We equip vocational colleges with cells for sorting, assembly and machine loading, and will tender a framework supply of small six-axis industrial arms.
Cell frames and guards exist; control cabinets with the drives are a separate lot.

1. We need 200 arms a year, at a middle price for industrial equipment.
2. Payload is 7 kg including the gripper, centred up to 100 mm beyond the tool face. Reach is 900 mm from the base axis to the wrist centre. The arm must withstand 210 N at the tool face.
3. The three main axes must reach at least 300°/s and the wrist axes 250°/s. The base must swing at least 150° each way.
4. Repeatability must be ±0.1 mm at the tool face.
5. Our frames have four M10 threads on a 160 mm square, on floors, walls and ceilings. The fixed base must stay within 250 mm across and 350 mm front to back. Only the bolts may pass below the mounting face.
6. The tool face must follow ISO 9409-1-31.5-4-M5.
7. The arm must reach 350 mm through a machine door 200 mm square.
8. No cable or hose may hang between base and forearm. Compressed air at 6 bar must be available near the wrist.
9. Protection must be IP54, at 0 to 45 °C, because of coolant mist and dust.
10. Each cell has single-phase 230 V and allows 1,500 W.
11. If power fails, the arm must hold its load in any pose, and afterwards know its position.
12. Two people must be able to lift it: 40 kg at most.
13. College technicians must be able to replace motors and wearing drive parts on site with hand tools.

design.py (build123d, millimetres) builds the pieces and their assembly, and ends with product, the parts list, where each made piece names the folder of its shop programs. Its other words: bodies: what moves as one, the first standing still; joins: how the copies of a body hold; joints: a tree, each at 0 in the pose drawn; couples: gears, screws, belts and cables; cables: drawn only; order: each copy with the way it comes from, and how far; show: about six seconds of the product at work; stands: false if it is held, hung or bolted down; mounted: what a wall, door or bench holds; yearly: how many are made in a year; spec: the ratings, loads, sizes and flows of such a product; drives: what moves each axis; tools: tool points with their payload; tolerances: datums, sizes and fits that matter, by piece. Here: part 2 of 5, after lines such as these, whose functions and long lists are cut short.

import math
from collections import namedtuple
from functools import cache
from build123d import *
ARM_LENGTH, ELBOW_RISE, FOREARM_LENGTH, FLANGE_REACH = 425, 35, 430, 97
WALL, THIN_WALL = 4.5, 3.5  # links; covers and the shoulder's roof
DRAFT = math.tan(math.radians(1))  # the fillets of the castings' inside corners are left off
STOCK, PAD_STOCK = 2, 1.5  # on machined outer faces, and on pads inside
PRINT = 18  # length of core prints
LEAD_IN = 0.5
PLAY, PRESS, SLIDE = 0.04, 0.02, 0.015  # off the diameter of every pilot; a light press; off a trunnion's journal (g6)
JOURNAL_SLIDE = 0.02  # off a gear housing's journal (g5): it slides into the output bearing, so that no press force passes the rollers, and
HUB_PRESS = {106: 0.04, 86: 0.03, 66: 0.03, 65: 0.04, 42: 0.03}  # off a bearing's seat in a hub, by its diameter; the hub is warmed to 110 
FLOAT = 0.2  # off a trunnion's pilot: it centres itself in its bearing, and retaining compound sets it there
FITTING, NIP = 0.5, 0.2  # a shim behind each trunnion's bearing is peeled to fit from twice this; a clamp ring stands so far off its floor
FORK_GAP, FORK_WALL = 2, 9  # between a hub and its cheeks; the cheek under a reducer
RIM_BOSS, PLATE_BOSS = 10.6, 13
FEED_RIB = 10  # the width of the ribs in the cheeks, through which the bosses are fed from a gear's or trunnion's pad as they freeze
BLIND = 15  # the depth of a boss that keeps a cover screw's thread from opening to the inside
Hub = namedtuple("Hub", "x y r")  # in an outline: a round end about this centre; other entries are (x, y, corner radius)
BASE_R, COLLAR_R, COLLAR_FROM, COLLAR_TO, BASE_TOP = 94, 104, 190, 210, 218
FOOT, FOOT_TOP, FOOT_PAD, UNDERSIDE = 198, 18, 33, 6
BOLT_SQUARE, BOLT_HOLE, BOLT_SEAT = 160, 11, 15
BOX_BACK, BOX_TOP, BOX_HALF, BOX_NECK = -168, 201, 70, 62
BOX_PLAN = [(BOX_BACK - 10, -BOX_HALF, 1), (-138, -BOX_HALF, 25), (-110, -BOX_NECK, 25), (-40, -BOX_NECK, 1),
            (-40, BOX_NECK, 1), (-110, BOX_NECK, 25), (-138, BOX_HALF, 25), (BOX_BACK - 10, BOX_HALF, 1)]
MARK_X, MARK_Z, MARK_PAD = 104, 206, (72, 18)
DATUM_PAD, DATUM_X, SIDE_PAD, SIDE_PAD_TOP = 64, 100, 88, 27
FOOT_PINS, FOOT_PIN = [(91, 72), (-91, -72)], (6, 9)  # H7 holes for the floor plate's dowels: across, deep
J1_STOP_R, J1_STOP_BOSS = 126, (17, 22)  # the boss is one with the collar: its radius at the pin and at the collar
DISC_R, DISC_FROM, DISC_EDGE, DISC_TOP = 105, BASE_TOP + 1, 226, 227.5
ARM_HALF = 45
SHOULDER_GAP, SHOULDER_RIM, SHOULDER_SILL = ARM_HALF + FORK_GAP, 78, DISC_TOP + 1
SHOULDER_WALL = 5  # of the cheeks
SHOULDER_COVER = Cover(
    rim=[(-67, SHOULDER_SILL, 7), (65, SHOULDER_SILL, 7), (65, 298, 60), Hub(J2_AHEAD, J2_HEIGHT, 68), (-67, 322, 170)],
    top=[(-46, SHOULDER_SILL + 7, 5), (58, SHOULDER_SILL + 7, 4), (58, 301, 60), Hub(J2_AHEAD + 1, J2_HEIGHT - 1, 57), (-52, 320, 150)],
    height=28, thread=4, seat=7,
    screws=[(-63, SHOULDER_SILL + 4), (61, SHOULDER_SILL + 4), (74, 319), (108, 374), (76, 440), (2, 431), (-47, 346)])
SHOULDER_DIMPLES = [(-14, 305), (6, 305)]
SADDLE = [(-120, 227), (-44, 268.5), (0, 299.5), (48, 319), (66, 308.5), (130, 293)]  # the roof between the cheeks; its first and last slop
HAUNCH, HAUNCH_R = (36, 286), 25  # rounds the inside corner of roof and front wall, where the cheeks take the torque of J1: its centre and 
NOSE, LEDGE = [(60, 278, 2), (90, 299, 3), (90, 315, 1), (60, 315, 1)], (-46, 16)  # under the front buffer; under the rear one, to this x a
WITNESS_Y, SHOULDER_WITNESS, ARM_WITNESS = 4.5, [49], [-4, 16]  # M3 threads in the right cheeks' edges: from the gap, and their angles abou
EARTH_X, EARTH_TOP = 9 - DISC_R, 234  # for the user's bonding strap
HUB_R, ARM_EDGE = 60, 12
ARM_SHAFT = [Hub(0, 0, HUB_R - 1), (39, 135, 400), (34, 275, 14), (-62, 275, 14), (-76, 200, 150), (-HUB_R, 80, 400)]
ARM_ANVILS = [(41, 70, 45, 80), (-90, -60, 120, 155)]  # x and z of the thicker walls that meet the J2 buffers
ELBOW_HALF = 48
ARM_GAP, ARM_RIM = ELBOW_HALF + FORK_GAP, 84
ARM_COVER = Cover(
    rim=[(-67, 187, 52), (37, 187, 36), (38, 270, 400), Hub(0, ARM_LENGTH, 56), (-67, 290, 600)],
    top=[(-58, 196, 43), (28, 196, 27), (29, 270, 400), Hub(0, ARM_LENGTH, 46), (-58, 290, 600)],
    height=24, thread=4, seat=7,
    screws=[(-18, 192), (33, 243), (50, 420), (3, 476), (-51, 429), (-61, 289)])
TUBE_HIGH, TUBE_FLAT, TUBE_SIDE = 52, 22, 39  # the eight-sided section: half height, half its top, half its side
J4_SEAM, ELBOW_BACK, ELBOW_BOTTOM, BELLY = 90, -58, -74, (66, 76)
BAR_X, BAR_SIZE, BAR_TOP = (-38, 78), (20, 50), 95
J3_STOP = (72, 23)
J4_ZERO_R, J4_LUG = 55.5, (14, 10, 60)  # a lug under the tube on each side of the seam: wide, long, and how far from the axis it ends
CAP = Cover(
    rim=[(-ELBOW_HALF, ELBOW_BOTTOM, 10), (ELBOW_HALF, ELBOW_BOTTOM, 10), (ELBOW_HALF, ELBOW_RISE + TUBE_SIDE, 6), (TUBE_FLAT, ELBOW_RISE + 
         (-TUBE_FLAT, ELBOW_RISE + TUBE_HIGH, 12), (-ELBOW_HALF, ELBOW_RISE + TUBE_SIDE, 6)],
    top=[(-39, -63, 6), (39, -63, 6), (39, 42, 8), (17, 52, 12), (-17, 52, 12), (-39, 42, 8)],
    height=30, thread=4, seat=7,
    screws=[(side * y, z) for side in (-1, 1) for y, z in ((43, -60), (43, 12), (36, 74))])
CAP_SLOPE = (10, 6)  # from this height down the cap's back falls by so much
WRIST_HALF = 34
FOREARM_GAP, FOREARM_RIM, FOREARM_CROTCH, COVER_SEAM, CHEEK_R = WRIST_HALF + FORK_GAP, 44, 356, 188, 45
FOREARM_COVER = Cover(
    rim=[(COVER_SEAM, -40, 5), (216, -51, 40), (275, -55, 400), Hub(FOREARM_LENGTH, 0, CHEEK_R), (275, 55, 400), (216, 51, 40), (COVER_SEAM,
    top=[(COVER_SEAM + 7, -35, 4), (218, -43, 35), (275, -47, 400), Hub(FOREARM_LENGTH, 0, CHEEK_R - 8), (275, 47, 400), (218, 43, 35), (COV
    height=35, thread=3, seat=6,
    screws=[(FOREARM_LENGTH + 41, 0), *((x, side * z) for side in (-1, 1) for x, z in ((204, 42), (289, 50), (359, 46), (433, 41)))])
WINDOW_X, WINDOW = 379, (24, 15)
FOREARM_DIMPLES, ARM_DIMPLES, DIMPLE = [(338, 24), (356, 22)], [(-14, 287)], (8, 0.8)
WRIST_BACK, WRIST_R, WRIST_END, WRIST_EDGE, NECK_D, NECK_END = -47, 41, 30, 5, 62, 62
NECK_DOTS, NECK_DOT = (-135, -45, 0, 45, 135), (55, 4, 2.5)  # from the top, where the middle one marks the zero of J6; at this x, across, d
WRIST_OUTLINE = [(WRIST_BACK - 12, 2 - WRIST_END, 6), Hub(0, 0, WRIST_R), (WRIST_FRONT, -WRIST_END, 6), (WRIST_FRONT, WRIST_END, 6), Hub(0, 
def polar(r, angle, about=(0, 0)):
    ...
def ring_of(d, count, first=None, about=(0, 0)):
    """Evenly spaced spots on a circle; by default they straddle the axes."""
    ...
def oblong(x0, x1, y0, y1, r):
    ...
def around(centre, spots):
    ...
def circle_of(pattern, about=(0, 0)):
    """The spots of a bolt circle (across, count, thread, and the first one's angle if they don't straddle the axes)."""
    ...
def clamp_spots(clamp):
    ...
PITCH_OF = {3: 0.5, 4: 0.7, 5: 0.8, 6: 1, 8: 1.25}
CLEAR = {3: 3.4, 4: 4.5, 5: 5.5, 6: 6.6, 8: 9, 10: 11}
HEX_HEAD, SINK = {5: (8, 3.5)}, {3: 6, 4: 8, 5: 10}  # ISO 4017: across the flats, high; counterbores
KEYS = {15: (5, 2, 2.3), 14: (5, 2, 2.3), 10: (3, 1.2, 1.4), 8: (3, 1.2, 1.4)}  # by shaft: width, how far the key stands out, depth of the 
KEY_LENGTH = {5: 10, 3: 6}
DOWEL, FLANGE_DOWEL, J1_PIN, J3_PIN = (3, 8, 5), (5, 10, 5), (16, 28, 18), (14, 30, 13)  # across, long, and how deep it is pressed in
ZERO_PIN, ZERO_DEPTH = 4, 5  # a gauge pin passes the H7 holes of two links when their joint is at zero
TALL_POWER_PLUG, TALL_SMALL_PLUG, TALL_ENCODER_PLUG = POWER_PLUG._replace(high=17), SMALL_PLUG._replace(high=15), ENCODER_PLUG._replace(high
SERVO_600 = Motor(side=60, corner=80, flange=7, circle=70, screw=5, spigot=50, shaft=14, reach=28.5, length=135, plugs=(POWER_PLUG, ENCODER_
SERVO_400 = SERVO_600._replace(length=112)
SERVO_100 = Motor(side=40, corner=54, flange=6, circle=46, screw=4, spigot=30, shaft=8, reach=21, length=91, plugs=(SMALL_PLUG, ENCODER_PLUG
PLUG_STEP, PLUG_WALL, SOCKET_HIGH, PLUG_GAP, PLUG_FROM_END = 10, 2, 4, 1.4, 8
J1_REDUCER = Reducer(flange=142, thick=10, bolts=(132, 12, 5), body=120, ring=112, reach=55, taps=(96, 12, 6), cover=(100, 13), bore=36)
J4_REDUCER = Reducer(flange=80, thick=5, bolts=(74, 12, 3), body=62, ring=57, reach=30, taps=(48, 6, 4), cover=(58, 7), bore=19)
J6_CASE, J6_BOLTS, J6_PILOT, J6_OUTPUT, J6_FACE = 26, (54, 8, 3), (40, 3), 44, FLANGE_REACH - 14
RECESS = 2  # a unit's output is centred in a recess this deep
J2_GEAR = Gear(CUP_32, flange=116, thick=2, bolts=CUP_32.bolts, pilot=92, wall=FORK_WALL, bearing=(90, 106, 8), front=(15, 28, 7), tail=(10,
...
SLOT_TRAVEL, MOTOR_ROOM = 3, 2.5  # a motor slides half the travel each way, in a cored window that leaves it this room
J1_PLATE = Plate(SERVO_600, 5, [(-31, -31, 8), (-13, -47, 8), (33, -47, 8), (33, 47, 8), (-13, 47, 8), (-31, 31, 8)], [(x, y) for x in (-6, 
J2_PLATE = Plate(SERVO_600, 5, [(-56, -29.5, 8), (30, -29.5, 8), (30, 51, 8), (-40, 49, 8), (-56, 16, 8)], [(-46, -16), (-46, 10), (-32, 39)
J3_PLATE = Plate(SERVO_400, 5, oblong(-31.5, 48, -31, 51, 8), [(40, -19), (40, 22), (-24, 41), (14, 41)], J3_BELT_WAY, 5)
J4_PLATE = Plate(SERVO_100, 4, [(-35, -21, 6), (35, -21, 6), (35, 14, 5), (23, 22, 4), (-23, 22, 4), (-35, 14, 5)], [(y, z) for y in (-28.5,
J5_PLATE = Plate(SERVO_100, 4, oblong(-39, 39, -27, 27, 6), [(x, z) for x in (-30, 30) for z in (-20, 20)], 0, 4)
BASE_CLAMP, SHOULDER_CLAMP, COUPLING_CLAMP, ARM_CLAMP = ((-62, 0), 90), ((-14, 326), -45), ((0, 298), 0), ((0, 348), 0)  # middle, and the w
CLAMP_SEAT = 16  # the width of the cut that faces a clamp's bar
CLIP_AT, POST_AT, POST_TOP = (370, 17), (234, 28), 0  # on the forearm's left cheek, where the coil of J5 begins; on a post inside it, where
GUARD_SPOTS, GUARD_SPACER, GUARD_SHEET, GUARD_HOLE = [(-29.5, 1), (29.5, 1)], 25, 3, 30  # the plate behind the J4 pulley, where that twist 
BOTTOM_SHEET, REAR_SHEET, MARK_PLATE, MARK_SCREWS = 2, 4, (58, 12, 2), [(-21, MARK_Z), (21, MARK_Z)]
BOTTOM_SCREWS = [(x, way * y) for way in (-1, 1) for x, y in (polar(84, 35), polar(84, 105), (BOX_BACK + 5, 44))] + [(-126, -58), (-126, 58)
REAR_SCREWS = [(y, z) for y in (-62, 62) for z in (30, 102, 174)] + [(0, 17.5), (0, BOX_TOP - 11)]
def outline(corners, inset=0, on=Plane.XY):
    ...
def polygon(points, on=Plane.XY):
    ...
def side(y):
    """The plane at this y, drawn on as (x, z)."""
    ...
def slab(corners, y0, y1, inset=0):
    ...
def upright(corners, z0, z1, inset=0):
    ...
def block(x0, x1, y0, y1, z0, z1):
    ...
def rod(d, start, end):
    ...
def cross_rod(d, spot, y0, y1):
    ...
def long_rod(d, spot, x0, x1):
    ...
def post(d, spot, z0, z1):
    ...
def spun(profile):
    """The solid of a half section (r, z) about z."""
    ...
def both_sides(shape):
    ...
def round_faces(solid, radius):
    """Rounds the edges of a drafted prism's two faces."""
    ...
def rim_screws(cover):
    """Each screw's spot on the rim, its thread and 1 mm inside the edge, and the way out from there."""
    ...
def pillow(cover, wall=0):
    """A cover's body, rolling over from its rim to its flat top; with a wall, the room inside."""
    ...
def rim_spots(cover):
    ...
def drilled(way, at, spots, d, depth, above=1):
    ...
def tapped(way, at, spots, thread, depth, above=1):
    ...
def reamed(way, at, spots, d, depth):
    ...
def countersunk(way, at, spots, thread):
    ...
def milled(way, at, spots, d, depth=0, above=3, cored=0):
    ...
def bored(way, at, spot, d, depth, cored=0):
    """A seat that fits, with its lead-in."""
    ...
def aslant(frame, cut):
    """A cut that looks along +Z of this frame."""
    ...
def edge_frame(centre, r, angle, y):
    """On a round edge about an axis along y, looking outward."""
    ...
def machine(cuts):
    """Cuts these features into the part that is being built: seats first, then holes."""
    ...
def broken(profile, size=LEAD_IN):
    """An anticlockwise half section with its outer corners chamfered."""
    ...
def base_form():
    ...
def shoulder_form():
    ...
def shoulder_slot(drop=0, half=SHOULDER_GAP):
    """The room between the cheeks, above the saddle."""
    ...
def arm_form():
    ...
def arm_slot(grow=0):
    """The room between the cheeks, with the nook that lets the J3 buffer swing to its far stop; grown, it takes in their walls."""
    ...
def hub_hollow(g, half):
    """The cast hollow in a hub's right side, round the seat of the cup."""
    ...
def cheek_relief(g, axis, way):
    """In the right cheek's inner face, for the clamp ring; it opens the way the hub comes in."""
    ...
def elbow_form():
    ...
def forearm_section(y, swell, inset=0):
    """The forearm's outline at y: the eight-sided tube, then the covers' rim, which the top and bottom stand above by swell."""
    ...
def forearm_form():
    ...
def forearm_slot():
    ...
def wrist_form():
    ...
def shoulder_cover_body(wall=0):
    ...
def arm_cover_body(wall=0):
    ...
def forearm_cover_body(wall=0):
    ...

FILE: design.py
def cap_body(wall=0):
    high, (start, fall) = CAP.height - wall, CAP_SLOPE
    wedge = [(2 * start - ELBOW_BOTTOM, high + fall), (2 * ELBOW_BOTTOM - start, high - 2 * fall), (2 * ELBOW_BOTTOM - start, high + fall)]
    return pillow(CAP, wall) - Solid.extrude(Face(polygon(wedge, Plane.YZ.offset(-60))), (120, 0, 0))


# ================================================================ base
def motor_window(motor, centre):
    """The opening that a motor's flange passes, with room to tension the belt."""
    half = motor.side / 2 + MOTOR_ROOM
    return oblong(centre[0] - half, centre[0] + half, centre[1] - half, centre[1] + half, 5)


def plug_window(motor, centre, plug, way):
    """What tall plugs and their tie add to it, above the motor (1) or below (-1)."""
    half, edge = (sum(p.wide for p in motor.plugs) + PLUG_GAP) / 2 + MOTOR_ROOM, motor.side / 2 + plug.high - PLUG_STEP + MOTOR_ROOM + SLOT_TRAVEL / 2
    return oblong(centre[0] - half, centre[0] + half, *sorted((centre[1], centre[1] + way * edge)), 3)


J1_PLATE_SPOTS = around(J1_MOTOR, J1_PLATE.slots)
FLOOR_BOLTS = [(x * BOLT_SQUARE / 2, y * BOLT_SQUARE / 2) for x in (-1, 1) for y in (-1, 1)]
RELIEF = FOOT / 2 - FOOT_PAD
BOLT_FLAT, BOLT_FLATS = (90, 6), [(x * 90, y * 110) for x in (-1, 1) for y in (-1, 1)]  # the cut under each floor bolt: across and high; its centres


@cache
def base_core():
    inner, web = BASE_R - WALL, DECK[1] - DECK_WEB
    with BuildPart() as core:
        add(spun([(0, 0), (HATCH_R, 0), (HATCH_R, SILL_TOP), (inner - 3, SILL_TOP), (inner, SILL_TOP + 3), (inner, BASE_TOP - J1_SEAL[2] + PAD_STOCK),
                  (J1_SEAL[1] / 2 - PAD_STOCK, BASE_TOP - J1_SEAL[2] + PAD_STOCK), (J1_SEAL[1] / 2 - PAD_STOCK, BASE_TOP + PRINT), (0, BASE_TOP + PRINT)]))
        add(upright(BOX_PLAN, SILL_TOP, BOX_TOP - THIN_WALL, WALL) & block(BOX_BACK + FRAME, 0, -80, 80, 0, 300))
        add(upright(oblong(BOX_BACK + FRAME + 2, -30, -HATCH_HALF, HATCH_HALF, 8), 0, SILL_TOP + 2))
        add(Solid.extrude(Face(outline(oblong(-PORT[0], PORT[0], PORT[1], PORT[2], 8), 0, Plane.YZ.offset(BOX_BACK - PRINT))), (PRINT + FRAME + 2, 0, 0)))
        deck = block(J1_PLATE_SPOTS[0][0] - 8, 100, -100, 100, web, DECK[1]) + rod(DECK_HUB, (0, 0, DECK[0] - PAD_STOCK), (0, 0, DECK[1] + RECESS))
        deck += [rod(PLATE_BOSS, (*spot, DECK[0] - PAD_STOCK), (*spot, web + 1)) for spot in J1_PLATE_SPOTS]
        add(deck - [rod(DECK_BORE, (0, 0, 0), (0, 0, 200)), upright(motor_window(SERVO_600, J1_MOTOR), 0, 200)], mode=Mode.SUBTRACT)
        add([*(long_rod(RIM_BOSS, spot, BOX_BACK + FRAME, BOX_BACK + BLIND) for spot in REAR_SCREWS),
             *(post(RIM_BOSS, spot, SILL_TOP, UNDERSIDE + BLIND) for spot in BOTTOM_SCREWS if spot[0] > BOX_BACK + FRAME)], mode=Mode.SUBTRACT)
        add([block(-200, 120, -RELIEF - 1, RELIEF + 1, -PRINT, UNDERSIDE - STOCK), block(-RELIEF - 1, RELIEF + 1, -115, 115, -PRINT, UNDERSIDE - STOCK)])
    return core.part


BASE_CUTS = {
    "deck, underside": milled("-Z", DECK[0], [(0, 0)], J1_REDUCER.ring, cored=DECK_BORE),
    "motor plate bosses": milled("-Z", DECK[0], J1_PLATE_SPOTS, 16, above=2),
    "reducer bolts": drilled("-Z", DECK[0], circle_of(J1_REDUCER.taps), CLEAR[6], 13),
    "motor plate threads": tapped("-Z", DECK[0], J1_PLATE_SPOTS, 5, 12),
    "earth seat": milled("-Z", EARTH_SEAT, [EARTH_SPOT], 16),
    "earth thread": tapped("-Z", EARTH_SEAT, [EARTH_SPOT], 5, 9),
    "bottom plate threads": tapped("-Z", UNDERSIDE, BOTTOM_SCREWS, 4, 9),
    "floor bolts": drilled("-Z", 0, FLOOR_BOLTS, BOLT_HOLE, FOOT_TOP + 2),
    "dowel holes": reamed("-Z", 0, FOOT_PINS, *FOOT_PIN),
    "seal seat": bored("+Z", BASE_TOP, (0, 0), J1_SEAL[1], J1_SEAL[2], cored=2 * (BASE_R - WALL)),
    "reducer recess": bored("+Z", DECK[1] + RECESS, (0, 0), J1_REDUCER.ring, RECESS, cored=DECK_BORE),
    "stop pin's hole": bored("+Z", BASE_TOP, (-J1_STOP_R, 0), J1_PIN[0] - PRESS, J1_PIN[2]),
    "rear plate threads": tapped("-X", BOX_BACK, REAR_SCREWS, 4, 9),
    "zero plate threads": tapped("+X", MARK_X, MARK_SCREWS, 3, 6),
    **{f"transport threads {way}": tapped(way, sign * (FOOT / 2 + 2), [(-35, 19), (35, 19)], 5, 7) for way, sign in (("-Y", -1), ("+Y", 1))}}


def make_base():
    with BuildPart() as part:
        add(base_form())
        add(base_core(), mode=Mode.SUBTRACT)
        # feet, the relief between them, top, rear face, the pad of the zero plate and the datum pad
        add([block(-200, 120, -120, 120, -10, 0), block(-200, 120, -RELIEF, RELIEF, -10, UNDERSIDE), block(-RELIEF, RELIEF, -120, 120, -10, UNDERSIDE),
             block(-200, -FOOT / 2 - 4, -90, 90, -10, UNDERSIDE)], mode=Mode.SUBTRACT)
        add([block(BOX_BACK, 110, -110, 110, BASE_TOP, BASE_TOP + 10), block(BOX_BACK - 10, BOX_BACK, -90, 90, 0, 220), block(MARK_X, MARK_X + 10, -50, 50, COLLAR_FROM, BASE_TOP),
             block(DATUM_X, DATUM_X + 10, -50, 50, 0, SIDE_PAD_TOP)], mode=Mode.SUBTRACT)
        add([rod(BOLT_FLAT[0], (*spot, BOLT_SEAT), (*spot, BOLT_SEAT + BOLT_FLAT[1])) for spot in BOLT_FLATS], mode=Mode.SUBTRACT)
        machine(BASE_CUTS)
    return part.part


# ================================================================ shoulder
J2_PLATE_SPOTS = around(J2_MOTOR, J2_PLATE.slots)


def buffer_seat(upper, lower):
    """On a slope of the saddle, x across the fork."""
    down = (Vector(lower[0], 0, lower[1]) - Vector(upper[0], 0, upper[1])).normalized()
    return Plane(Vector(upper[0], 0, upper[1]) + down * J2_BUFFER_FROM, x_dir=(0, 1, 0), z_dir=down.cross(Vector(0, math.copysign(1, down.X), 0))).location


J2_BUFFER_SEATS = {"rear": buffer_seat(SADDLE[1], SADDLE[0]), "front": buffer_seat(SADDLE[-2], SADDLE[-1])}


def clamp_bar(clamp, wide, y0, y1):
    return slab([Hub(*spot, wide / 2) for spot in clamp_spots(clamp)], y0, y1)


def feed_ribs(runs, y0, y1):
    """One from each spot of a run to the next."""
    return [slab([Hub(*a, FEED_RIB / 2), Hub(*b, FEED_RIB / 2)], y0, y1) for run in runs for a, b in zip(run, run[1:])]


def cheek_pocket(cover, floor, rim):
    """The room in a left cheek, open at its rim, between the bosses of the cover's screws."""
    return slab(cover.rim, floor, rim + PRINT, WALL) - [cross_rod(RIM_BOSS, spot, floor - 1, rim + STOCK + 1) for spot in rim_spots(cover)]


@cache
def shoulder_core():
    floor, pad, rim = SHOULDER_GAP + SHOULDER_WALL, J2_SEAT + PAD_STOCK, SHOULDER_COVER.rim
    pocket, (_, _, *round_hub, rear) = cheek_pocket(SHOULDER_COVER, floor, SHOULDER_RIM), rim_spots(SHOULDER_COVER)
    left_ribs = feed_ribs([*([J2_AXIS, spot] for spot in round_hub), [clamp_spots(SHOULDER_CLAMP)[0], rear]], 0, J2_SEAT)
    right_ribs = feed_ribs([[J2_AXIS, round_hub[0]], [J2_AXIS, rear], [J2_AXIS, J2_PLATE_SPOTS[3]], [J2_AXIS, *J2_PLATE_SPOTS[2::-1]]], -J2_SEAT, 0)
    lowered = [(x, DISC_FROM - 20, r) for x, z, r in rim[:2]] + rim[2:]
    sump = [(0, SUMP_BOTTOM + SUMP_FLOOR), (SUMP_R - WALL, SUMP_BOTTOM + SUMP_FLOOR), (SUMP_R - WALL, SUMP_FLARE + 2), (J1_SEAL[0] / 2 - 5, LAND_FROM + 1), (J1_SEAL[0] / 2 - 5, SUMP_TOP), (0, SUMP_TOP)]
    with BuildPart() as core:
        add(spun(sump))
        add(rod(J1_TUBE[1], (0, 0, SUMP_BOTTOM - PRINT), (0, 0, SUMP_BOTTOM + SUMP_FLOOR + 1)))
        haunch = block(HAUNCH[0], 100, -70, 70, HAUNCH[1], 400) - cross_rod(2 * HAUNCH_R, HAUNCH, -70, 70)
        belly = slab(lowered, -SHOULDER_GAP, floor + 2, WALL + 0.5) - shoulder_slot(THIN_WALL + 0.3, 70) - haunch
        add((belly & block(-100, 100, -100, 100, SUMP_TOP, 400)) - (shoulder_slot(LEDGE[1], 70) & block(-100, LEDGE[0], -70, 70, 0, 400)))
        add(pocket - [cross_rod(FORK_TRUNNION.flange + 3, J2_AXIS, 0, pad), cross_rod(PLATE_BOSS + 4, *around(J2_AXIS, [J2_ZERO]), 0, pad), clamp_bar(SHOULDER_CLAMP, PLATE_BOSS, 0, pad)] - left_ribs)
        add(pocket.mirror(Plane.XZ) - [cross_rod(2 * rim[3].r - 4, J2_AXIS, -pad, 0), *(cross_rod(PLATE_BOSS, spot, -J2_MOTOR_FACE - PAD_STOCK, 0) for spot in J2_PLATE_SPOTS)] - right_ribs)
        add(slab(motor_window(SERVO_600, J2_MOTOR), -pad, 1 - SHOULDER_GAP) - shoulder_slot(THIN_WALL + 0.3, SHOULDER_GAP + THIN_WALL))
        add(shoulder_slot())
        add([cross_rod(J2_GEAR.pilot - 2 * STOCK, J2_AXIS, -pad - 1, 0), cross_rod(FORK_TRUNNION.pilot - 2 * STOCK, J2_AXIS, 0, pad + 1)])
    return core.part


def fork_cuts(axis, g, trunnion, seat, rim, zero):
    """The two cheeks of a fork: the gear's seat in the right one; the trunnion's and the gauge pin's hole in the left. Both bores are finished in line, from the right."""
    right = seat - trunnion.wall + g.stand + g.wall
    return {
        "gear seat": milled("-Y", -right, [axis], g.flange + 1, above=rim - right + 1, cored=g.pilot - 2 * STOCK),
        "gear bore": bored("-Y", -right, axis, g.pilot, g.wall + 1, cored=g.pilot - 2 * STOCK),
        "gear threads": tapped("-Y", -right, circle_of(g.bolts, axis), g.bolts[2], g.wall + 2),
        "zero hole's seat": milled("+Y", seat, around(axis, [zero]), 16),
        "zero hole": reamed("+Y", seat, around(axis, [zero]), ZERO_PIN, trunnion.wall + 1),
        "trunnion seat": milled("+Y", seat, [axis], trunnion.flange + 4, cored=trunnion.pilot - 2 * STOCK),
        "trunnion bore": bored("+Y", seat, axis, trunnion.pilot, trunnion.wall + 1, cored=trunnion.pilot - 2 * STOCK),
        "trunnion threads": tapped("+Y", seat, circle_of(trunnion.bolts, axis), trunnion.bolts[2], trunnion.wall + 2)}


def witness_cuts(axis, r, gap, angles):
    return {f"witness thread {k + 1}": aslant(edge_frame(axis, r + 0.5, angle, -gap - WITNESS_Y), tapped("+Z", 0, [(0, 0)], 3, 5)) for k, angle in enumerate(angles)}


def rim_cuts(cover, rim, depth=10):
    return {f"cover threads {way}": tapped(way, sign * rim, rim_spots(cover), cover.thread, depth) for way, sign in (("-Y", -1), ("+Y", 1))}


SHOULDER_CUTS = {
    "reducer recess": bored("-Z", SUMP_BOTTOM, (0, 0), J1_REDUCER.cover[0], J1_REDUCER.cover[1] - J1_REDUCER.thick + 0.5, cored=J1_TUBE[1]),
    "tube recess": milled("-Z", SUMP_BOTTOM + 3, [(0, 0)], J1_TUBE[2], 2, above=0.1, cored=J1_TUBE[1]),
    "J1 reducer threads": tapped("-Z", SUMP_BOTTOM, circle_of(J1_REDUCER.bolts), 5, SUMP_FLOOR + 2),
    "earth thread": tapped("+Z", EARTH_TOP, [(EARTH_X, 0)], 5, 8),
    **{f"{end} buffer threads": aslant(seat, tapped("+Z", 0, J2_BUFFER_SCREWS, 4, 9)) for end, seat in J2_BUFFER_SEATS.items()},
    **witness_cuts(J2_AXIS, SHOULDER_COVER.rim[3].r, SHOULDER_GAP, SHOULDER_WITNESS),
    **fork_cuts(J2_AXIS, J2_GEAR, FORK_TRUNNION, J2_SEAT, SHOULDER_RIM, J2_ZERO),
    "motor plate bosses": milled("-Y", -J2_MOTOR_FACE, J2_PLATE_SPOTS, 16),
    "motor plate threads": tapped("-Y", -J2_MOTOR_FACE, J2_PLATE_SPOTS, 5, 10),
    "clamp threads": tapped("+Y", J2_SEAT, clamp_spots(SHOULDER_CLAMP), 4, FORK_WALL + 2),
    **rim_cuts(SHOULDER_COVER, SHOULDER_RIM)}
RIM_FROM = DISC_TOP + 0.2  # the cheeks' rims are faced from here up


def make_shoulder():
    with BuildPart() as part:
        add(shoulder_form())
        add(shoulder_core(), mode=Mode.SUBTRACT)
        # underside of the sump; the wear sleeve's land with the underside of the disc; both rims; the clamp's seat
        land = J1_SEAL[0] / 2
        add([block(-90, 90, -90, 90, SUMP_BOTTOM - 10, SUMP_BOTTOM), spun([(land, LAND_FROM - 10), (135, LAND_FROM - 10), (135, DISC_FROM), (land, DISC_FROM)])], mode=Mode.SUBTRACT)
        add([*both_sides(block(-100, 130, SHOULDER_RIM, 110, RIM_FROM, 470)), clamp_bar(SHOULDER_CLAMP, CLAMP_SEAT, J2_SEAT, J2_SEAT + 3)], mode=Mode.SUBTRACT)
        machine(SHOULDER_CUTS)
    return part.part


# ================================================================ upper arm
J3_PLATE_SPOTS = around(J3_MOTOR, J3_PLATE.slots)
SHOULDER_HOLE = 5  # a bearing's shoulder is this much narrower than its seat
RING_THREAD = 6  # the depth of the threads of a clamp ring's screws


def cup_pad(g, half):
    """The metal round the threads of a cup's screws."""
    return cross_rod(g.cup.boss[0] + 2 * WEB_PAD, (0, 0), -half, hub_floor(g, half) + g.floor)


def ring_boss(g, half, over):
    """The metal round the threads of a clamp ring's screws."""
    return cross_rod(g.bearing[1] + RING_OUTSIDE + over, (0, 0), -half, ring_seat(g, half) + RING_THREAD + 5)

@cache
def arm_core():
    pad, gear_pad, floor, web = J3_SEAT + PAD_STOCK, J3_GEAR_SEAT + PAD_STOCK, ARM_GAP + WALL, hub_floor(J2_GEAR, ARM_HALF) + island_high(J2_GEAR) + J2_WEB
    pocket, relief = cheek_pocket(ARM_COVER, 0, ARM_RIM), cheek_relief(J3_GEAR, J3_AXIS, 90)
    (_, _, *round_hub, rear), low = rim_spots(ARM_COVER), clamp_spots(COUPLING_CLAMP)[0]
    with BuildPart() as core:
        add(slab(ARM_COVER.rim, -floor + 1, floor - 1, WALL + 0.2))
        add([half & block(-100, 100, *sorted((way * (floor - 2), way * 150)), 0, 600) for way, half in zip((1, -1), both_sides(pocket))])
        partition = block(-100, 100, -floor - 0.3, -ARM_GAP + 0.3, 150, 330) - [slab(window, -60, 0) for window in (motor_window(SERVO_400, J3_MOTOR), plug_window(SERVO_400, J3_MOTOR, TALL_POWER_PLUG, -1))]
        add([arm_slot(WALL), partition], mode=Mode.SUBTRACT)
        add([cross_rod(2 * ARM_COVER.rim[3].r - 4, J3_AXIS, -gear_pad, 0), slab(relief, -floor - J3_GEAR.stand, 0, -WALL),
             cross_rod(FORK_TRUNNION.flange + 3, J3_AXIS, 0, pad), cross_rod(PLATE_BOSS, *around(J3_AXIS, [J3_ZERO]), ARM_GAP, pad),
             *(cross_rod(PLATE_BOSS, spot, -J3_MOTOR_FACE - PAD_STOCK, -ARM_GAP) for spot in J3_PLATE_SPOTS),
             *(clamp_bar(clamp, PLATE_BOSS, ARM_GAP - 10, pad) for clamp in (COUPLING_CLAMP, ARM_CLAMP))], mode=Mode.SUBTRACT)
        add(feed_ribs([*([J3_AXIS, spot] for spot in round_hub), [(low[0], ARM_LENGTH), low, rear]], ARM_GAP, J3_SEAT), mode=Mode.SUBTRACT)
        shaft = round_faces(slab(ARM_SHAFT, WALL - ARM_HALF + 0.5, ARM_HALF - 0.5 - WALL, WALL), ARM_EDGE - WALL) & block(-100, 100, -60, 60, -100, 204)
        add(shaft - [cross_rod(2 * HUB_R - 6, (0, 0), -60, web), cup_pad(J2_GEAR, ARM_HALF), ring_boss(J2_GEAR, ARM_HALF, 2 * WALL), cross_rod(2 * HUB_R, (0, 0), ARM_HALF - FORK_BEARING[2] - 3, 60),
                     *(block(x0, x1, -ARM_HALF, ARM_HALF, z0, z1) for x0, x1, z0, z1 in ARM_ANVILS)])
        add([hub_hollow(J2_GEAR, ARM_HALF), cross_rod(J2_GEAR.bearing[1] - 4 * STOCK, (0, 0), -ARM_HALF - PRINT, -ARM_HALF - STOCK), cross_rod(FORK_BEARING[1] - SHOULDER_HOLE, (0, 0), 10, ARM_HALF + PRINT)])
        add([arm_slot(), slab(relief, -ARM_GAP - J3_GEAR.stand, 0)])
        add([cross_rod(J3_GEAR.pilot - 2 * STOCK, J3_AXIS, -gear_pad - 1, 0), cross_rod(FORK_TRUNNION.pilot - 2 * STOCK, J3_AXIS, 0, pad + 1)])
    return core.part


def hub_cuts(g, half, bearing, zero):
    """A hub between cheeks: in the right side the seats of clamp ring, output bearing, wear sleeve and cup, in the left the second bearing's seat and the gauge pin's hole."""
    cup, floor, seat, (_, outside, width), island = g.cup, hub_floor(g, half), ring_seat(g, half), g.bearing, g.seals[0][0]
    deep, tail, cored = width + RING_LIP - RING_HIGH, g.tail[2] - TAIL_OUT, outside - 4 * STOCK - 2
    tall = floor < seat + deep  # the cup's face stands higher than the bearing's shoulder
    return {
        "seat of the clamp ring": milled("-Y", seat, [(0, 0)], outside + RING_OUTSIDE + 1, above=RING_HIGH + 1, cored=cored),
        "output bearing seat": bored("-Y", seat, (0, 0), outside - HUB_PRESS[outside], deep, cored=0 if tall else cored)._replace(island=(island + 4) * tall),
        "clamp ring threads": tapped("-Y", seat, circle_of(ring_bolts(g)), 3, RING_THREAD),
        "face for the cup": milled("-Y", floor, [(0, 0)], island + 6),
        "room for the lock ring": milled("-Y", floor, [(0, 0)], outside - SHOULDER_HOLE, island_high(g), above=max(floor - seat - deep + 1, PAD_STOCK + 1))._replace(island=island),
        "tail bearing seat": bored("-Y", floor, (0, 0), g.tail[1] - PRESS / 2, tail),
        "room behind the tail bearing": milled("-Y", floor + tail, [(0, 0)], g.tail[1] - 2, 1, above=0.5),
        "cup threads": tapped("-Y", floor, circle_of(cup.taps), cup.taps[2], g.floor + 2.5 * PITCH_OF[cup.taps[2]]),
        "cup dowel": reamed("-Y", floor, [(cup.pin / 2, 0)], DOWEL[0], DOWEL[2]),
        "bearing seat": bored("+Y", half, (0, 0), bearing[1] - HUB_PRESS[bearing[1]], bearing[2], cored=bearing[1] - SHOULDER_HOLE),
        "hub's zero hole": reamed("+Y", half, [zero], ZERO_PIN, ZERO_DEPTH)}


ARM_CUTS = {
    **hub_cuts(J2_GEAR, ARM_HALF, FORK_BEARING, J2_ZERO),
    **fork_cuts(J3_AXIS, J3_GEAR, FORK_TRUNNION, J3_SEAT, ARM_RIM, J3_ZERO),
    **witness_cuts(J3_AXIS, ARM_COVER.rim[3].r, ARM_GAP + J3_GEAR.stand, ARM_WITNESS),
    "motor plate bosses": milled("-Y", -J3_MOTOR_FACE, J3_PLATE_SPOTS, 14),
    "motor plate threads": tapped("-Y", -J3_MOTOR_FACE, J3_PLATE_SPOTS, 5, 10),
    "clamp threads": tapped("+Y", J3_SEAT, clamp_spots(COUPLING_CLAMP) + clamp_spots(ARM_CLAMP), 4, FORK_WALL + 6),
    **rim_cuts(ARM_COVER, ARM_RIM)}


def make_upper_arm():
    with BuildPart() as part:
        add(arm_form())
        add(arm_core(), mode=Mode.SUBTRACT)
        add(both_sides(block(-100, 100, ARM_RIM, 110, 150, 520)), mode=Mode.SUBTRACT)
        add([clamp_bar(clamp, CLAMP_SEAT, J3_SEAT, J3_SEAT + 3) for clamp in (COUPLING_CLAMP, ARM_CLAMP)], mode=Mode.SUBTRACT)
        machine(ARM_CUTS)
    return part.part


# ================================================================ elbow housing
J4_PLATE_SPOTS = around(J4_MOTOR, J4_PLATE.slots)
J4_CABLE_WAY = oblong(24, 43, -27, -5, 8)
J3_BEARING_BOSS = FORK_BEARING[1] + 10, ELBOW_HALF - FORK_BEARING[2] - 3  # across, and its inner face


def lengthwise(corners, x0, x1, inset=0):
    return Solid.extrude(Face(outline(corners, inset, Plane.YZ.offset(x0))), (x1 - x0, 0, 0))


@cache
def elbow_core():
    start, top, wall = ELBOW_BACK - PRINT, ELBOW_RISE + TUBE_HIGH, WALL - 0.5
    web = hub_floor(J3_GEAR, ELBOW_HALF) + island_high(J3_GEAR) + J3_WEB

    def section(y, edge):
        return outline([(start, ELBOW_BOTTOM - 5, 1), (BELLY[0] - 8 - edge, ELBOW_BOTTOM - 5 + edge, 30), (ELBOW_FRONT_WALL, -20, 20), (ELBOW_FRONT_WALL, top + 5, 1), (start, top + 5, 1)], 0, side(y))
    belly = Solid.make_loft([section(y, edge) for y, edge in ((-ELBOW_HALF, 4), (10 - ELBOW_HALF, 0), (ELBOW_HALF - 10, 0), (ELBOW_HALF, 4))], ruled=True)
    with BuildPart() as core:
        add(lengthwise(CAP.rim, start - 1, J4_SEAM, wall) & belly)
        bulkhead = block(J4_SEAT - PAD_STOCK, J4_SEAT + BULKHEAD, -60, 60, -90, 100)
        bulkhead -= [long_rod(J4_REDUCER.body - 2 * STOCK, J4_AXIS, -60, 0), lengthwise(motor_window(SERVO_100, J4_MOTOR), -60, 0), lengthwise(J4_CABLE_WAY, -60, 0),
                     lengthwise(plug_window(SERVO_100, J4_MOTOR, TALL_SMALL_PLUG, 1), -60, 0)]
        add([bulkhead, *(long_rod(RIM_BOSS, spot, ELBOW_BACK - STOCK - 1, J4_SEAT) for spot in rim_spots(CAP))], mode=Mode.SUBTRACT)
        add([cross_rod(J3_GEAR.bearing[1] + RING_OUTSIDE, (0, 0), -60, web), cup_pad(J3_GEAR, ELBOW_HALF), cross_rod(J3_BEARING_BOSS[0], (0, 0), J3_BEARING_BOSS[1], 60),
             cross_rod(J3_PIN[0] + 2 * WALL + 3, J3_STOP, -60, J3_PIN[2] + WALL - ELBOW_HALF)], mode=Mode.SUBTRACT)
        add([cross_rod(FORK_BEARING[1] - SHOULDER_HOLE, (0, 0), 20, ELBOW_HALF + PRINT), long_rod(J4_BEARING[1] - SHOULDER_HOLE, J4_AXIS, ELBOW_FRONT_WALL - 2, J4_SEAM + PRINT)])
    return core.part


ELBOW_CUTS = {
    **hub_cuts(J3_GEAR, ELBOW_HALF, FORK_BEARING, J3_ZERO),
    "stop pin's hole": bored("-Y", -ELBOW_HALF, J3_STOP, J3_PIN[0] - PRESS, J3_PIN[2]),
    "reducer seat": milled("-X", J4_SEAT, [J4_AXIS], J4_REDUCER.flange + 1, above=J4_SEAT - ELBOW_BACK + 1, cored=J4_REDUCER.body - 2 * STOCK),
    "reducer bore": bored("-X", J4_SEAT, J4_AXIS, J4_REDUCER.body, BULKHEAD + 1, cored=J4_REDUCER.body - 2 * STOCK),
    "reducer threads": tapped("-X", J4_SEAT, circle_of(J4_REDUCER.bolts, J4_AXIS), 3, BULKHEAD + 1),
    "motor plate threads": tapped("-X", J4_MOTOR_FACE, J4_PLATE_SPOTS, 4, BULKHEAD),
    "guard seats": milled("-X", J4_SEAT, GUARD_SPOTS, 10),
    "guard threads": tapped("-X", J4_SEAT, GUARD_SPOTS, 4, BULKHEAD + 2),
    "cap threads": tapped("-X", ELBOW_BACK, rim_spots(CAP), 4, 10),
    "ring recess": bored("+X", J4_SEAM, J4_AXIS, J4_RING[0], J4_SEAM - J4_RING_X + NIP, cored=J4_BEARING[1] - SHOULDER_HOLE),
    "J4 bearing seat": bored("+X", J4_RING_X - NIP, J4_AXIS, J4_BEARING[1], J4_BEARING[2] - NIP, cored=J4_BEARING[1] - SHOULDER_HOLE),
    "ring threads": tapped("+X", J4_RING_X - NIP, circle_of(J4_RING_BOLTS, J4_AXIS), 3, 8),
    "J4 zero hole": reamed("+X", J4_SEAM, [(0, ELBOW_RISE - J4_ZERO_R)], ZERO_PIN, ZERO_DEPTH),
    "bar threads": tapped("+Z", BAR_TOP, [(x, y) for x in BAR_X for y in (-16, 16)], 4, 6)}
J4_PLATE_SEAT = oblong(-37, 37, J4_MOTOR[1] - 23.5, J4_MOTOR[1] + 24, 6.5)


def make_elbow_housing():
    with BuildPart() as part:
        add(elbow_form())
        add(elbow_core(), mode=Mode.SUBTRACT)
        # rear rim, front face, tops of the two bars, seat of the J4 motor plate
        add([block(ELBOW_BACK - 10, ELBOW_BACK, -60, 60, -90, 110), block(J4_SEAM, J4_SEAM + 10, -60, 60, -40, 110), block(-70, 100, -40, 40, BAR_TOP, BAR_TOP + 10)], mode=Mode.SUBTRACT)
        add(lengthwise(J4_PLATE_SEAT, ELBOW_BACK - 1, J4_MOTOR_FACE), mode=Mode.SUBTRACT)
        machine(ELBOW_CUTS)
    return part.part


# ================================================================ forearm
J5_PLATE_SPOTS, ROOT_PIN = around(J5_MOTOR, J5_PLATE.slots), (J4_SHAFT_TAPS[0] / 2, 0)
TUBE_SECTION = [(y * way, z * way, 4) for way in (1, -1) for y, z in ((ELBOW_HALF, -TUBE_SIDE), (ELBOW_HALF, TUBE_SIDE), (TUBE_FLAT, TUBE_HIGH), (-TUBE_FLAT, TUBE_HIGH))]


@cache
def forearm_core():
    front, rim = FOREARM_CROTCH - WALL, 9
    with BuildPart() as core:
        rows = [(-FOREARM_ROOM, FOREARM_RIM, rim), (-TUBE_FLAT, TUBE_FLAT, WALL), (TUBE_FLAT, TUBE_FLAT, WALL), (FOREARM_ROOM, FOREARM_RIM, rim)]
        room = Solid.make_loft([forearm_section(like, 0, inset).moved(Pos(0, y - like, 0)) for y, like, inset in rows], ruled=True)
        add(room & block(COVER_SEAM - 12, front, -60, 60, -70, 70))
        full, edge, thin = ROOT_RIM
        root = spun([(0, FOREARM_BACK), (edge + 20, FOREARM_BACK), (edge + 20, thin), (edge, thin), (full, FOREARM_ROOT), (0, FOREARM_ROOT)]).moved(Rot(0, 90, 0))
        add(lengthwise(TUBE_SECTION, thin - 1, COVER_SEAM - 8, WALL - 0.3) - root)
        add(slab([(225, -40, 10), (front - 2, -35, 8), (front - 2, 35, 8), (225, 40, 10)], FOREARM_ROOM - 8, FOREARM_RIM + PRINT))
        add([post(AIR_BOSS[0], (AIR_X, 0), AIR_SEAT - AIR_BOSS[1], AIR_SEAT), cross_rod(PLATE_BOSS, POST_AT, -FOREARM_RIM, POST_TOP + PAD_STOCK),
             long_rod(ROOT_SEAT[0] + 4, (0, 0), FOREARM_ROOT - 1, FOREARM_ROOT + PAD_STOCK)], mode=Mode.SUBTRACT)
        add([boss for spot in sorted(rim_spots(FOREARM_COVER))[:2] for boss in both_sides(cross_rod(RIM_BOSS, spot, FOREARM_RIM - BLIND, FOREARM_RIM))], mode=Mode.SUBTRACT)
        add(slab(motor_window(SERVO_100, J5_MOTOR), -FOREARM_RIM - PRINT, 0))
        add([long_rod(J4_SHAFT_BORE, (0, 0), J4_BEARING_X - PRINT, FOREARM_ROOT + STOCK), long_rod(CROTCH_HOLE, (0, 0), front - 1, FOREARM_CROTCH + 1), forearm_slot()])
        add(slab(cheek_relief(J5_GEAR, J5_AXIS, 0), -FOREARM_GAP - J5_GEAR.stand, 0) & block(0, FOREARM_LENGTH + 70, -60, 60, -68, 68))
        add([cross_rod(J5_GEAR.pilot - 2 * STOCK, J5_AXIS, -FOREARM_RIM - PRINT, 0), cross_rod(WRIST_TRUNNION.pilot - 2 * STOCK, J5_AXIS, 0, FOREARM_RIM + PRINT)])
    return core.part


FOREARM_CUTS = {
    **{name: cut for name, cut in fork_cuts(J5_AXIS, J5_GEAR, WRIST_TRUNNION, FOREARM_RIM, FOREARM_RIM, J5_ZERO).items() if "seat" not in name},
    "motor plate threads": tapped("-Y", -FOREARM_RIM, J5_PLATE_SPOTS, 4, 10),
    "clip thread": tapped("+Y", FOREARM_RIM, [CLIP_AT], 4, 10),
    "top of the post": milled("+Y", POST_TOP, [POST_AT], 16),
    "post thread": tapped("+Y", POST_TOP, [POST_AT], 4, 9),
    **rim_cuts(FOREARM_COVER, FOREARM_RIM, 9),
    "shaft recess": bored("-X", J4_BEARING_X, (0, 0), J4_SHAFT_D, RECESS, cored=J4_SHAFT_BORE),
    "root bore": milled("-X", J4_BEARING_X + RECESS, [(0, 0)], ROOT_BORE, FOREARM_ROOT - J4_BEARING_X, above=0.5, cored=J4_SHAFT_BORE),
    "shaft bolts": drilled("-X", J4_BEARING_X + RECESS, circle_of(J4_SHAFT_TAPS), CLEAR[5], FOREARM_ROOT - J4_BEARING_X),
    "shaft dowel": reamed("-X", J4_BEARING_X + RECESS, [ROOT_PIN], DOWEL[0], DOWEL[2]),
    "J4 zero hole": reamed("-X", FOREARM_BACK, [(0, -J4_ZERO_R)], ZERO_PIN, J4_LUG[1] + 1),
    "air port seat": milled("+Z", AIR_SEAT, [(AIR_X, 0)], 16, above=4),
    "air port thread": tapped("+Z", AIR_SEAT, [(AIR_X, 0)], 8, 9)}
SPIGOT = [((J4_BEARING[0] - PLAY) / 2, J4_RING_X + RUNNING), (J4_SEAL[0] / 2, FOREARM_BACK)]  # the bearing's seat and the wear sleeve's land: radius, to


def make_forearm():
    (seat, shoulder), (land, back) = SPIGOT
    with BuildPart() as part:
        add(forearm_form())
        add(forearm_core(), mode=Mode.SUBTRACT)
        add(both_sides(block(COVER_SEAM - 1, 500, FOREARM_RIM, 60, -80, 80)), mode=Mode.SUBTRACT)
        with BuildSketch(Plane.XY) as spigot:
            Polygon((60, 0), (J4_BEARING_X, 0), (J4_BEARING_X, seat - LEAD_IN), (J4_BEARING_X + LEAD_IN, seat), (shoulder, seat), (shoulder, land - LEAD_IN), (shoulder + LEAD_IN, land),
                    (back, land), (back, 80), (60, 80), align=None)
            fillet(spigot.vertices().sort_by_distance((back, land, 0))[0], ROOT_FILLET)
        revolve(axis=Axis.X, mode=Mode.SUBTRACT)
        add(long_rod(ROOT_SEAT[0], (0, 0), FOREARM_ROOT, FOREARM_ROOT + ROOT_SEAT[1]), mode=Mode.SUBTRACT)
        machine(FOREARM_CUTS)
    return part.part


# ================================================================ wrist housing
WRIST_CAP_SCREWS = [(y, z) for y in (-28, 28) for z in (-23, 23)]
J6_MOTOR_SEAT = oblong(2 - WRIST_PORT, WRIST_PORT - 1, 0.5 - WRIST_PORT, WRIST_PORT - 0.5, 8.1)


@cache
def wrist_core():
    with BuildPart() as core:
        add(slab(WRIST_OUTLINE, -WRIST_ROOM, WRIST_ROOM, WALL) & block(WRIST_BACK + 12, J6_MOTOR_FACE - 3, -40, 40, -50, 50))
        add(lengthwise(oblong(-WRIST_PORT, WRIST_PORT, -WRIST_PORT, WRIST_PORT, 6), WRIST_BACK - PRINT, J6_MOTOR_FACE - PAD_STOCK))
        add(lengthwise(oblong(0, WRIST_CHANNEL[1], -WRIST_CHANNEL[2], WRIST_CHANNEL[2], 2), WRIST_BACK - PRINT, WRIST_CHANNEL[0]))
        add(cross_rod(J5_GEAR.bearing[1] + RING_OUTSIDE - 1, (0, 0), -WRIST_HALF, hub_floor(J5_GEAR, WRIST_HALF) + J5_GEAR.floor), mode=Mode.SUBTRACT)
        add([long_rod(SERVO_100.spigot - 2 * STOCK, (0, 0), 0, NECK_END + PRINT), cross_rod(WRIST_BEARING[1] - SHOULDER_HOLE, (0, 0), 0, WRIST_HALF + PRINT)])
    return core.part


WRIST_CUTS = {
    **hub_cuts(J5_GEAR, WRIST_HALF, WRIST_BEARING, J5_ZERO),
    **{f"dot {k + 1}": aslant(Rot(angle, 0, 0), drilled("+Z", NECK_D / 2, [(NECK_DOT[0], 0)], *NECK_DOT[1:])) for k, angle in enumerate(NECK_DOTS)},
    "reducer recess": bored("+X", NECK_END, (0, 0), J6_PILOT[0], J6_PILOT[1] + 0.5, cored=SERVO_100.spigot - 2 * STOCK),
    "motor bore": bored("+X", NECK_END - J6_PILOT[1] - 0.5, (0, 0), SERVO_100.spigot, 15, cored=SERVO_100.spigot - 2 * STOCK),
    "reducer threads": tapped("+X", NECK_END, ring_of(*J6_BOLTS[:2]), 3, 10),
    "motor threads": tapped("+X", NECK_END, ring_of(SERVO_100.circle, 4), 4, NECK_END - J6_MOTOR_FACE + 2),
    "cap threads": tapped("-X", WRIST_BACK, WRIST_CAP_SCREWS, 3, 7)}


def make_wrist_housing():
    with BuildPart() as part:
        add(wrist_form())
        add(wrist_core(), mode=Mode.SUBTRACT)
        # rear face, end of the neck, seat of the J6 motor
        add([block(WRIST_BACK - 10, WRIST_BACK, -50, 50, -50, 50), block(NECK_END, NECK_END + 10, -50, 50, -50, 50), lengthwise(J6_MOTOR_SEAT, 30, J6_MOTOR_FACE)], mode=Mode.SUBTRACT)
        machine(WRIST_CUTS)
    return part.part


# ================================================================ covers
NOTCH, NOTCH_LENGTH = {3: 6.5, 4: 8.5}, 12  # the notch that sinks a rim screw's head: its width by thread


def cover_room(cover, body):
    """The inside of a cover, between the bosses of its screws."""
    boss = NOTCH[cover.thread] / 2 + 2.8
    with BuildPart() as room:
        add(body(THIN_WALL))
        add([Solid.make_cone(boss, boss + 40 * 2 * DRAFT, 40, Plane((*spot, -STOCK - 1))) for spot in rim_spots(cover)], mode=Mode.SUBTRACT)
    return room.part


def plain_cover(cover, body, dimples=()):
    """A shell with its rim faced, and its screws sunk and drilled."""
    outside, room, width = body(), cover_room(cover, body), NOTCH[cover.thread]
    with BuildPart() as part:
        add(outside)
        add(room, mode=Mode.SUBTRACT)
        split(bisect_by=Plane.XY)
        add([upright([Hub(*spot, width / 2), Hub(*polar(NOTCH_LENGTH, way, spot), width / 2)], cover.seat, 60) for spot, way in rim_screws(cover)], mode=Mode.SUBTRACT)
        machine(cover_cuts(cover, dimples))
    return part.part


def cover_cuts(cover, dimples=()):
    cuts = {"screw holes": drilled("+Z", cover.seat, rim_spots(cover), CLEAR[cover.thread], cover.seat + 0.02)}
    return cuts | ({"dimples": milled("+Z", cover.height, dimples, *DIMPLE, above=1)} if dimples else {})


def left_hand(make):
    with BuildPart() as part:
        add(make())
        mirror(about=Plane.YZ, mode=Mode.REPLACE)
    return part.part


@cache
def make_shoulder_cover_right():
    return plain_cover(SHOULDER_COVER, shoulder_cover_body, SHOULDER_DIMPLES)


def make_shoulder_cover_left():
    return left_hand(make_shoulder_cover_right)


@cache
def make_arm_cover_right():
    return plain_cover(ARM_COVER, arm_cover_body, ARM_DIMPLES)


def make_arm_cover_left():
    return left_hand(make_arm_cover_right)


@cache
def forearm_cover():
    return plain_cover(FOREARM_COVER, forearm_cover_body, FOREARM_DIMPLES)


def make_forearm_cover_right():
    with BuildPart() as part:
        add(forearm_cover())
        with BuildSketch(Plane.XY.offset(FOREARM_COVER.height + 1)):  # the window through which the J5 belts are tested
            with Locations((WINDOW_X, 0)):
                SlotOverall(*WINDOW)
        extrude(amount=-8, mode=Mode.SUBTRACT)
    return part.part


def make_forearm_cover_left():
    return left_hand(forearm_cover)


def make_elbow_cap():
    return plain_cover(CAP, cap_body)


# ================================================================ turned pieces: half sections (r, z) unless said
def turned(profile, cuts=None):
    with BuildPart() as part:
        with BuildSketch(Plane.XZ):
            Polygon(*profile, align=None)
        revolve(axis=Axis.Z)
        machine(cuts or {})
    return part.part


def trunnion_profile(t):
    """z = 0 is the flange's seat on the cheek."""
    pilot, journal, bore = (t.pilot - FLOAT) / 2, (t.bearing[0] - SLIDE) / 2, t.bore / 2
    shoulder, end = t.wall + FORK_GAP - FITTING, t.wall + FORK_GAP + t.bearing[2]
    return broken([(bore, -t.thick), (t.flange / 2, -t.thick), (t.flange / 2, 0), (pilot, 0), (pilot, t.wall), (journal + 2, t.wall), (journal + 2, shoulder), (journal, shoulder), (journal, end), (bore, end)])


def trunnion_cuts(t):
    return {"bolt holes": drilled("-Z", -t.thick, circle_of(t.bolts), CLEAR[t.bolts[2]], t.thick + 0.5)}


def make_fork_trunnion():
    return turned(trunnion_profile(FORK_TRUNNION), trunnion_cuts(FORK_TRUNNION))


def make_wrist_trunnion():
    return turned(trunnion_profile(WRIST_TRUNNION), trunnion_cuts(WRIST_TRUNNION))


def housing_end(g):
    return lock_span(g)[1] - (g.seals[0][2] + LOCK_RELIEF if is_nut(g) else LOCK_FLANGE) - LOCK_NIP


def housing_thread(g):
    """From its end to its relief, or to where it runs out in the bore."""
    return housing_end(g), bearing_span(g)[1] - LOCK_NIP + LOCK_RELIEF if is_nut(g) else lock_span(g)[0] - g.lock[1]


def housing_profile(g, blank=0):
    """In its gear's frame. Its rim centres the circular spline, and its end carries the output bearing (g5) and the lock ring.
    blank: the stock for grinding on pilot and journal, before the thread and its relief are cut."""
    bore, rim, pilot, journal = g.cup.room / 2, (g.cup.outside + PLAY / 2) / 2, (g.pilot - PLAY) / 2 + blank, (g.bearing[0] - JOURNAL_SLIDE) / 2 + blank
    (start, back), (end, run_out), (thread, pitch, _) = bearing_span(g), housing_thread(g), g.lock
    flange = [(bore, -g.thick), (rim, -g.thick), (rim, -g.thick - GEAR_RIM), (g.flange / 2, -g.thick - GEAR_RIM), (g.flange / 2, 0), (pilot, 0), (pilot, start - g.spacer), (journal, start - g.spacer)]
    if is_nut(g):
        step, root = (thread / 2, back - LOCK_NIP), thread / 2 - 0.7 * pitch
        profile = broken([*flange, (journal, step[1]), step, (thread / 2, end), (bore, end)], 0.3)
        k = profile.index(step)
        return profile if blank else [*profile[:k], (root, step[1]), (root, run_out), (thread / 2, run_out), *profile[k + 1:]]
    profile = broken([*flange, (journal, end), (bore, end)], 0.3)
    return profile if blank else [*profile[:-2], (thread / 2, end), (thread / 2, run_out), (bore, run_out)]


def housing_seat(g):
    """Under the heads of a housing's own screws, which are sunk below the circular spline."""
    return max(g.bolts[2] + 0.2 - g.thick, -3)


def housing_cuts(g):
    """At J2 the spline's screws pass the flange and hold it as well."""
    spots, thread = circle_of(g.bolts), g.bolts[2]
    if g.bolts == g.cup.bolts:
        return {"bolt holes": drilled("-Z", -g.thick, spots, CLEAR[thread], g.thick + 0.5)}
    blind = g.thick - 3 * PITCH_OF[thread] - 1  # where the flange is thick enough for it
    return {"counterbores": milled("-Z", housing_seat(g), spots, SINK[thread], above=thread + GEAR_RIM + 1), "bolt holes": drilled("-Z", housing_seat(g), spots, CLEAR[thread], 0.5 - housing_seat(g)),
            "spline threads": tapped("-Z", -g.thick, circle_of(g.cup.bolts), g.cup.bolts[2], blind if blind >= 1.5 * thread else g.thick + 1.5)}


def make_j2_gear_housing():
    return turned(housing_profile(J2_GEAR), housing_cuts(J2_GEAR))


def make_j3_gear_housing():
    return turned(housing_profile(J3_GEAR), housing_cuts(J3_GEAR))


def make_j5_gear_housing():
    return turned(housing_profile(J5_GEAR), housing_cuts(J5_GEAR))


def clamp_ring_profile(g):
    """z = 0 is its outer face. The bearing centres it; its screws draw its rim down on the hub, and its lip on the outer ring."""
    bore, skirt, rim, back = (g.bearing[1] - SHOULDER_HOLE) / 2, g.bearing[1] / 2 + PLAY, (g.bearing[1] + RING_OUTSIDE) / 2, RING_HIGH - RING_NIP
    return broken([(bore, 0), (rim, 0), (rim, back), (skirt, back), (skirt, RING_LIP), (bore, RING_LIP)], 0.3)


def clamp_ring_cuts(g):
    spots = circle_of(ring_bolts(g))
    return {"bolt holes": drilled("-Z", 0, spots, CLEAR[3], RING_HIGH + 0.5), "countersinks": countersunk("-Z", 0, spots, 3)}


def make_j2_clamp_ring():
    return turned(clamp_ring_profile(J2_GEAR), clamp_ring_cuts(J2_GEAR))


def make_j3_clamp_ring():
    return turned(clamp_ring_profile(J3_GEAR), clamp_ring_cuts(J3_GEAR))

def make_j5_clamp_ring():
    return turned(clamp_ring_profile(J5_GEAR), clamp_ring_cuts(J5_GEAR))


def lock_face(g):
    """The face of a lock ring that looks at the cup."""
    return lock_span(g)[1] - g.seals[0][2] if is_nut(g) else lock_span(g)[0]


def lock_thread(g):
    """From its mouth or tip to its relief."""
    return (bearing_span(g)[1], lock_face(g) - LOCK_RELIEF) if is_nut(g) else (lock_face(g), bearing_span(g)[1] - LOCK_RELIEF)


def lock_ring_profile(g, blank=False):
    """In its gear's frame; its bore holds the output seal. blank: before the thread and its relief are cut."""
    (thread, pitch, _), bore, rim, back, face, (start, relief) = g.lock, g.seals[0][1] / 2, g.bearing[0] / 2 + LOCK_RIM, lock_span(g)[1], lock_face(g), lock_thread(g)
    if is_nut(g):
        core, root = (thread - pitch) / 2, thread / 2 + 0.1
        profile = broken([(core, start), (rim, start), (rim, back), (bore, back), (bore, face), (core, face)], 0.3)
        return profile if blank else [(thread / 2, start), *profile[2:-1], (root, face), (root, relief), (thread / 2, relief)]
    corner, root = (thread / 2, relief + LOCK_RELIEF), thread / 2 - 0.7 * pitch
    profile = broken([(bore, face), (thread / 2, face), corner, (rim, corner[1]), (rim, back), (bore, back)], 0.3)
    k = profile.index(corner)
    return profile if blank else [*profile[:k], (thread / 2, relief), (root, relief), (root, corner[1]), *profile[k + 1:]]


def lock_ring_cuts(g):
    """A pin spanner reaches them through the housing, before the cup goes in."""
    circle = (g.seals[0][1] + g.cup.room) // 2
    return {"spanner holes": drilled("-Z", lock_face(g), ring_of(circle, LOCK_PINS[0]), g.lock[2], LOCK_PINS[1])}


def make_j2_lock_ring():
    return turned(lock_ring_profile(J2_GEAR), lock_ring_cuts(J2_GEAR))


def make_j3_lock_ring():
    return turned(lock_ring_profile(J3_GEAR), lock_ring_cuts(J3_GEAR))


def make_j5_lock_ring():
    return turned(lock_ring_profile(J5_GEAR), lock_ring_cuts(J5_GEAR))


def gear_cover_profile(g):
    """z = 0 is the end of the circular spline, whose spigot centres it. Its shoulder takes the wave generator's outward thrust, and its boss holds the input seal."""
    (spigot, high), (_, outside, width), rim, body, seal = g.cup.spigot, g.front, g.cup.outside / 2, g.cup.bolts[0] / 2, g.seals[1][1] / 2
    return broken([(seal, -width - SEAL_BOSS), (seal + SEAL_BOSS, -width - SEAL_BOSS), (seal + SEAL_BOSS, -width), (outside / 2 + 4, -width), (outside / 2 + 4, 1 - width), (body, 1 - width),
                   (body, -COVER_SEAT[g.cup.size]), (rim, -COVER_SEAT[g.cup.size]), (rim, high), ((spigot + PLAY / 2) / 2, high), ((spigot + PLAY / 2) / 2, -END_PLAY), (outside / 2, -END_PLAY),
                   (outside / 2, COVER_LIP - width), (seal, COVER_LIP - width)], 0.3)


def gear_cover_cuts(g):
    """Grease goes in by one port and out by the other; they lie beside the pulley, clear of the belt."""
    spots, thread, seat = circle_of(g.cup.bolts), g.cup.bolts[2], COVER_SEAT[g.cup.size]
    return {"room for the heads": milled("-Z", -seat, spots, SINK[thread], above=g.front[2] - seat),
            "bolt holes": drilled("-Z", -seat, spots, CLEAR[thread], seat + g.cup.spigot[1] + 0.5),
            "grease ports": tapped("-Z", 1 - g.front[2], circle_of(g.ports), g.ports[2], g.front[2] + 0.5)}


def make_j2_gear_cover():
    return turned(gear_cover_profile(J2_GEAR), gear_cover_cuts(J2_GEAR))


def make_j3_gear_cover():
    return turned(gear_cover_profile(J3_GEAR), gear_cover_cuts(J3_GEAR))


def make_j5_gear_cover():
    return turned(gear_cover_profile(J5_GEAR), gear_cover_cuts(J5_GEAR))


def hub_length(p):
    return p.belt.flange + p.belt.face - SEAL_BOSS * bool(p.recess)


def pulley_step(g):
    """The shoulder of an input shaft, where the land of its seal ends."""
    return g.front[2] + COVER_LIP + SEAL_BOSS + RUNNING


def shaft_profile(g, stock=0):
    """z = 0 is the inner face of the front bearing, and the pulley lies toward +z. That bearing, the wave generator and the seal share a k6 seat, against the collar. stock: for grinding."""
    collar, neck, rim = -g.cup.cam[2], g.tail[0] / 2 + 0.8, g.front[0] / 2 + 1.5
    journal, seat, stub = (d / 2 + stock for d in (g.tail[0] - SLIDE / 3, g.front[0] + PRESS / 2, g.pulley.bore - 0.01))
    step, tail = pulley_step(g), spline_back(g) + COVER_LIP - cup_floor(g) + TAIL_OUT + END_PLAY
    top, end = step + hub_length(g.pulley), tail - g.tail[2]
    return broken([(0, end), (journal, end), (journal, tail), (neck, tail), (neck, collar - 3), (rim, collar - 3), (rim, collar), (seat, collar), (seat, step), (stub, step), (stub, top), (0, top)], 0.3)


def key_seats(g):
    """The floor of the keyway under the wave generator and of that under the pulley: its x, and the z of its middle."""
    width, proud, _ = KEYS[g.pulley.bore]
    return [(g.front[0] / 2 + proud - width, -g.cup.cam[2] / 2), (g.pulley.bore / 2 + proud - width, pulley_step(g) + hub_length(g.pulley) / 2)]


def input_shaft(g):
    width = KEYS[g.pulley.bore][0]
    with BuildPart() as part:
        add(turned(shaft_profile(g)))
        for x, z in key_seats(g):
            with BuildSketch(Plane.YZ.offset(x)):
                with Locations((0, z)):
                    SlotOverall(KEY_LENGTH[width], width, rotation=90)
            extrude(amount=width, mode=Mode.SUBTRACT)
    return part.part


def make_j2_input_shaft():
    return input_shaft(J2_GEAR)


def make_j3_input_shaft():
    return input_shaft(J3_GEAR)


def make_j5_input_shaft():
    return input_shaft(J5_GEAR)


J4_OUTPUT = J4_SEAT + J4_REDUCER.reach
J4_SHAFT_LENGTH = J4_BEARING_X + RECESS - J4_OUTPUT
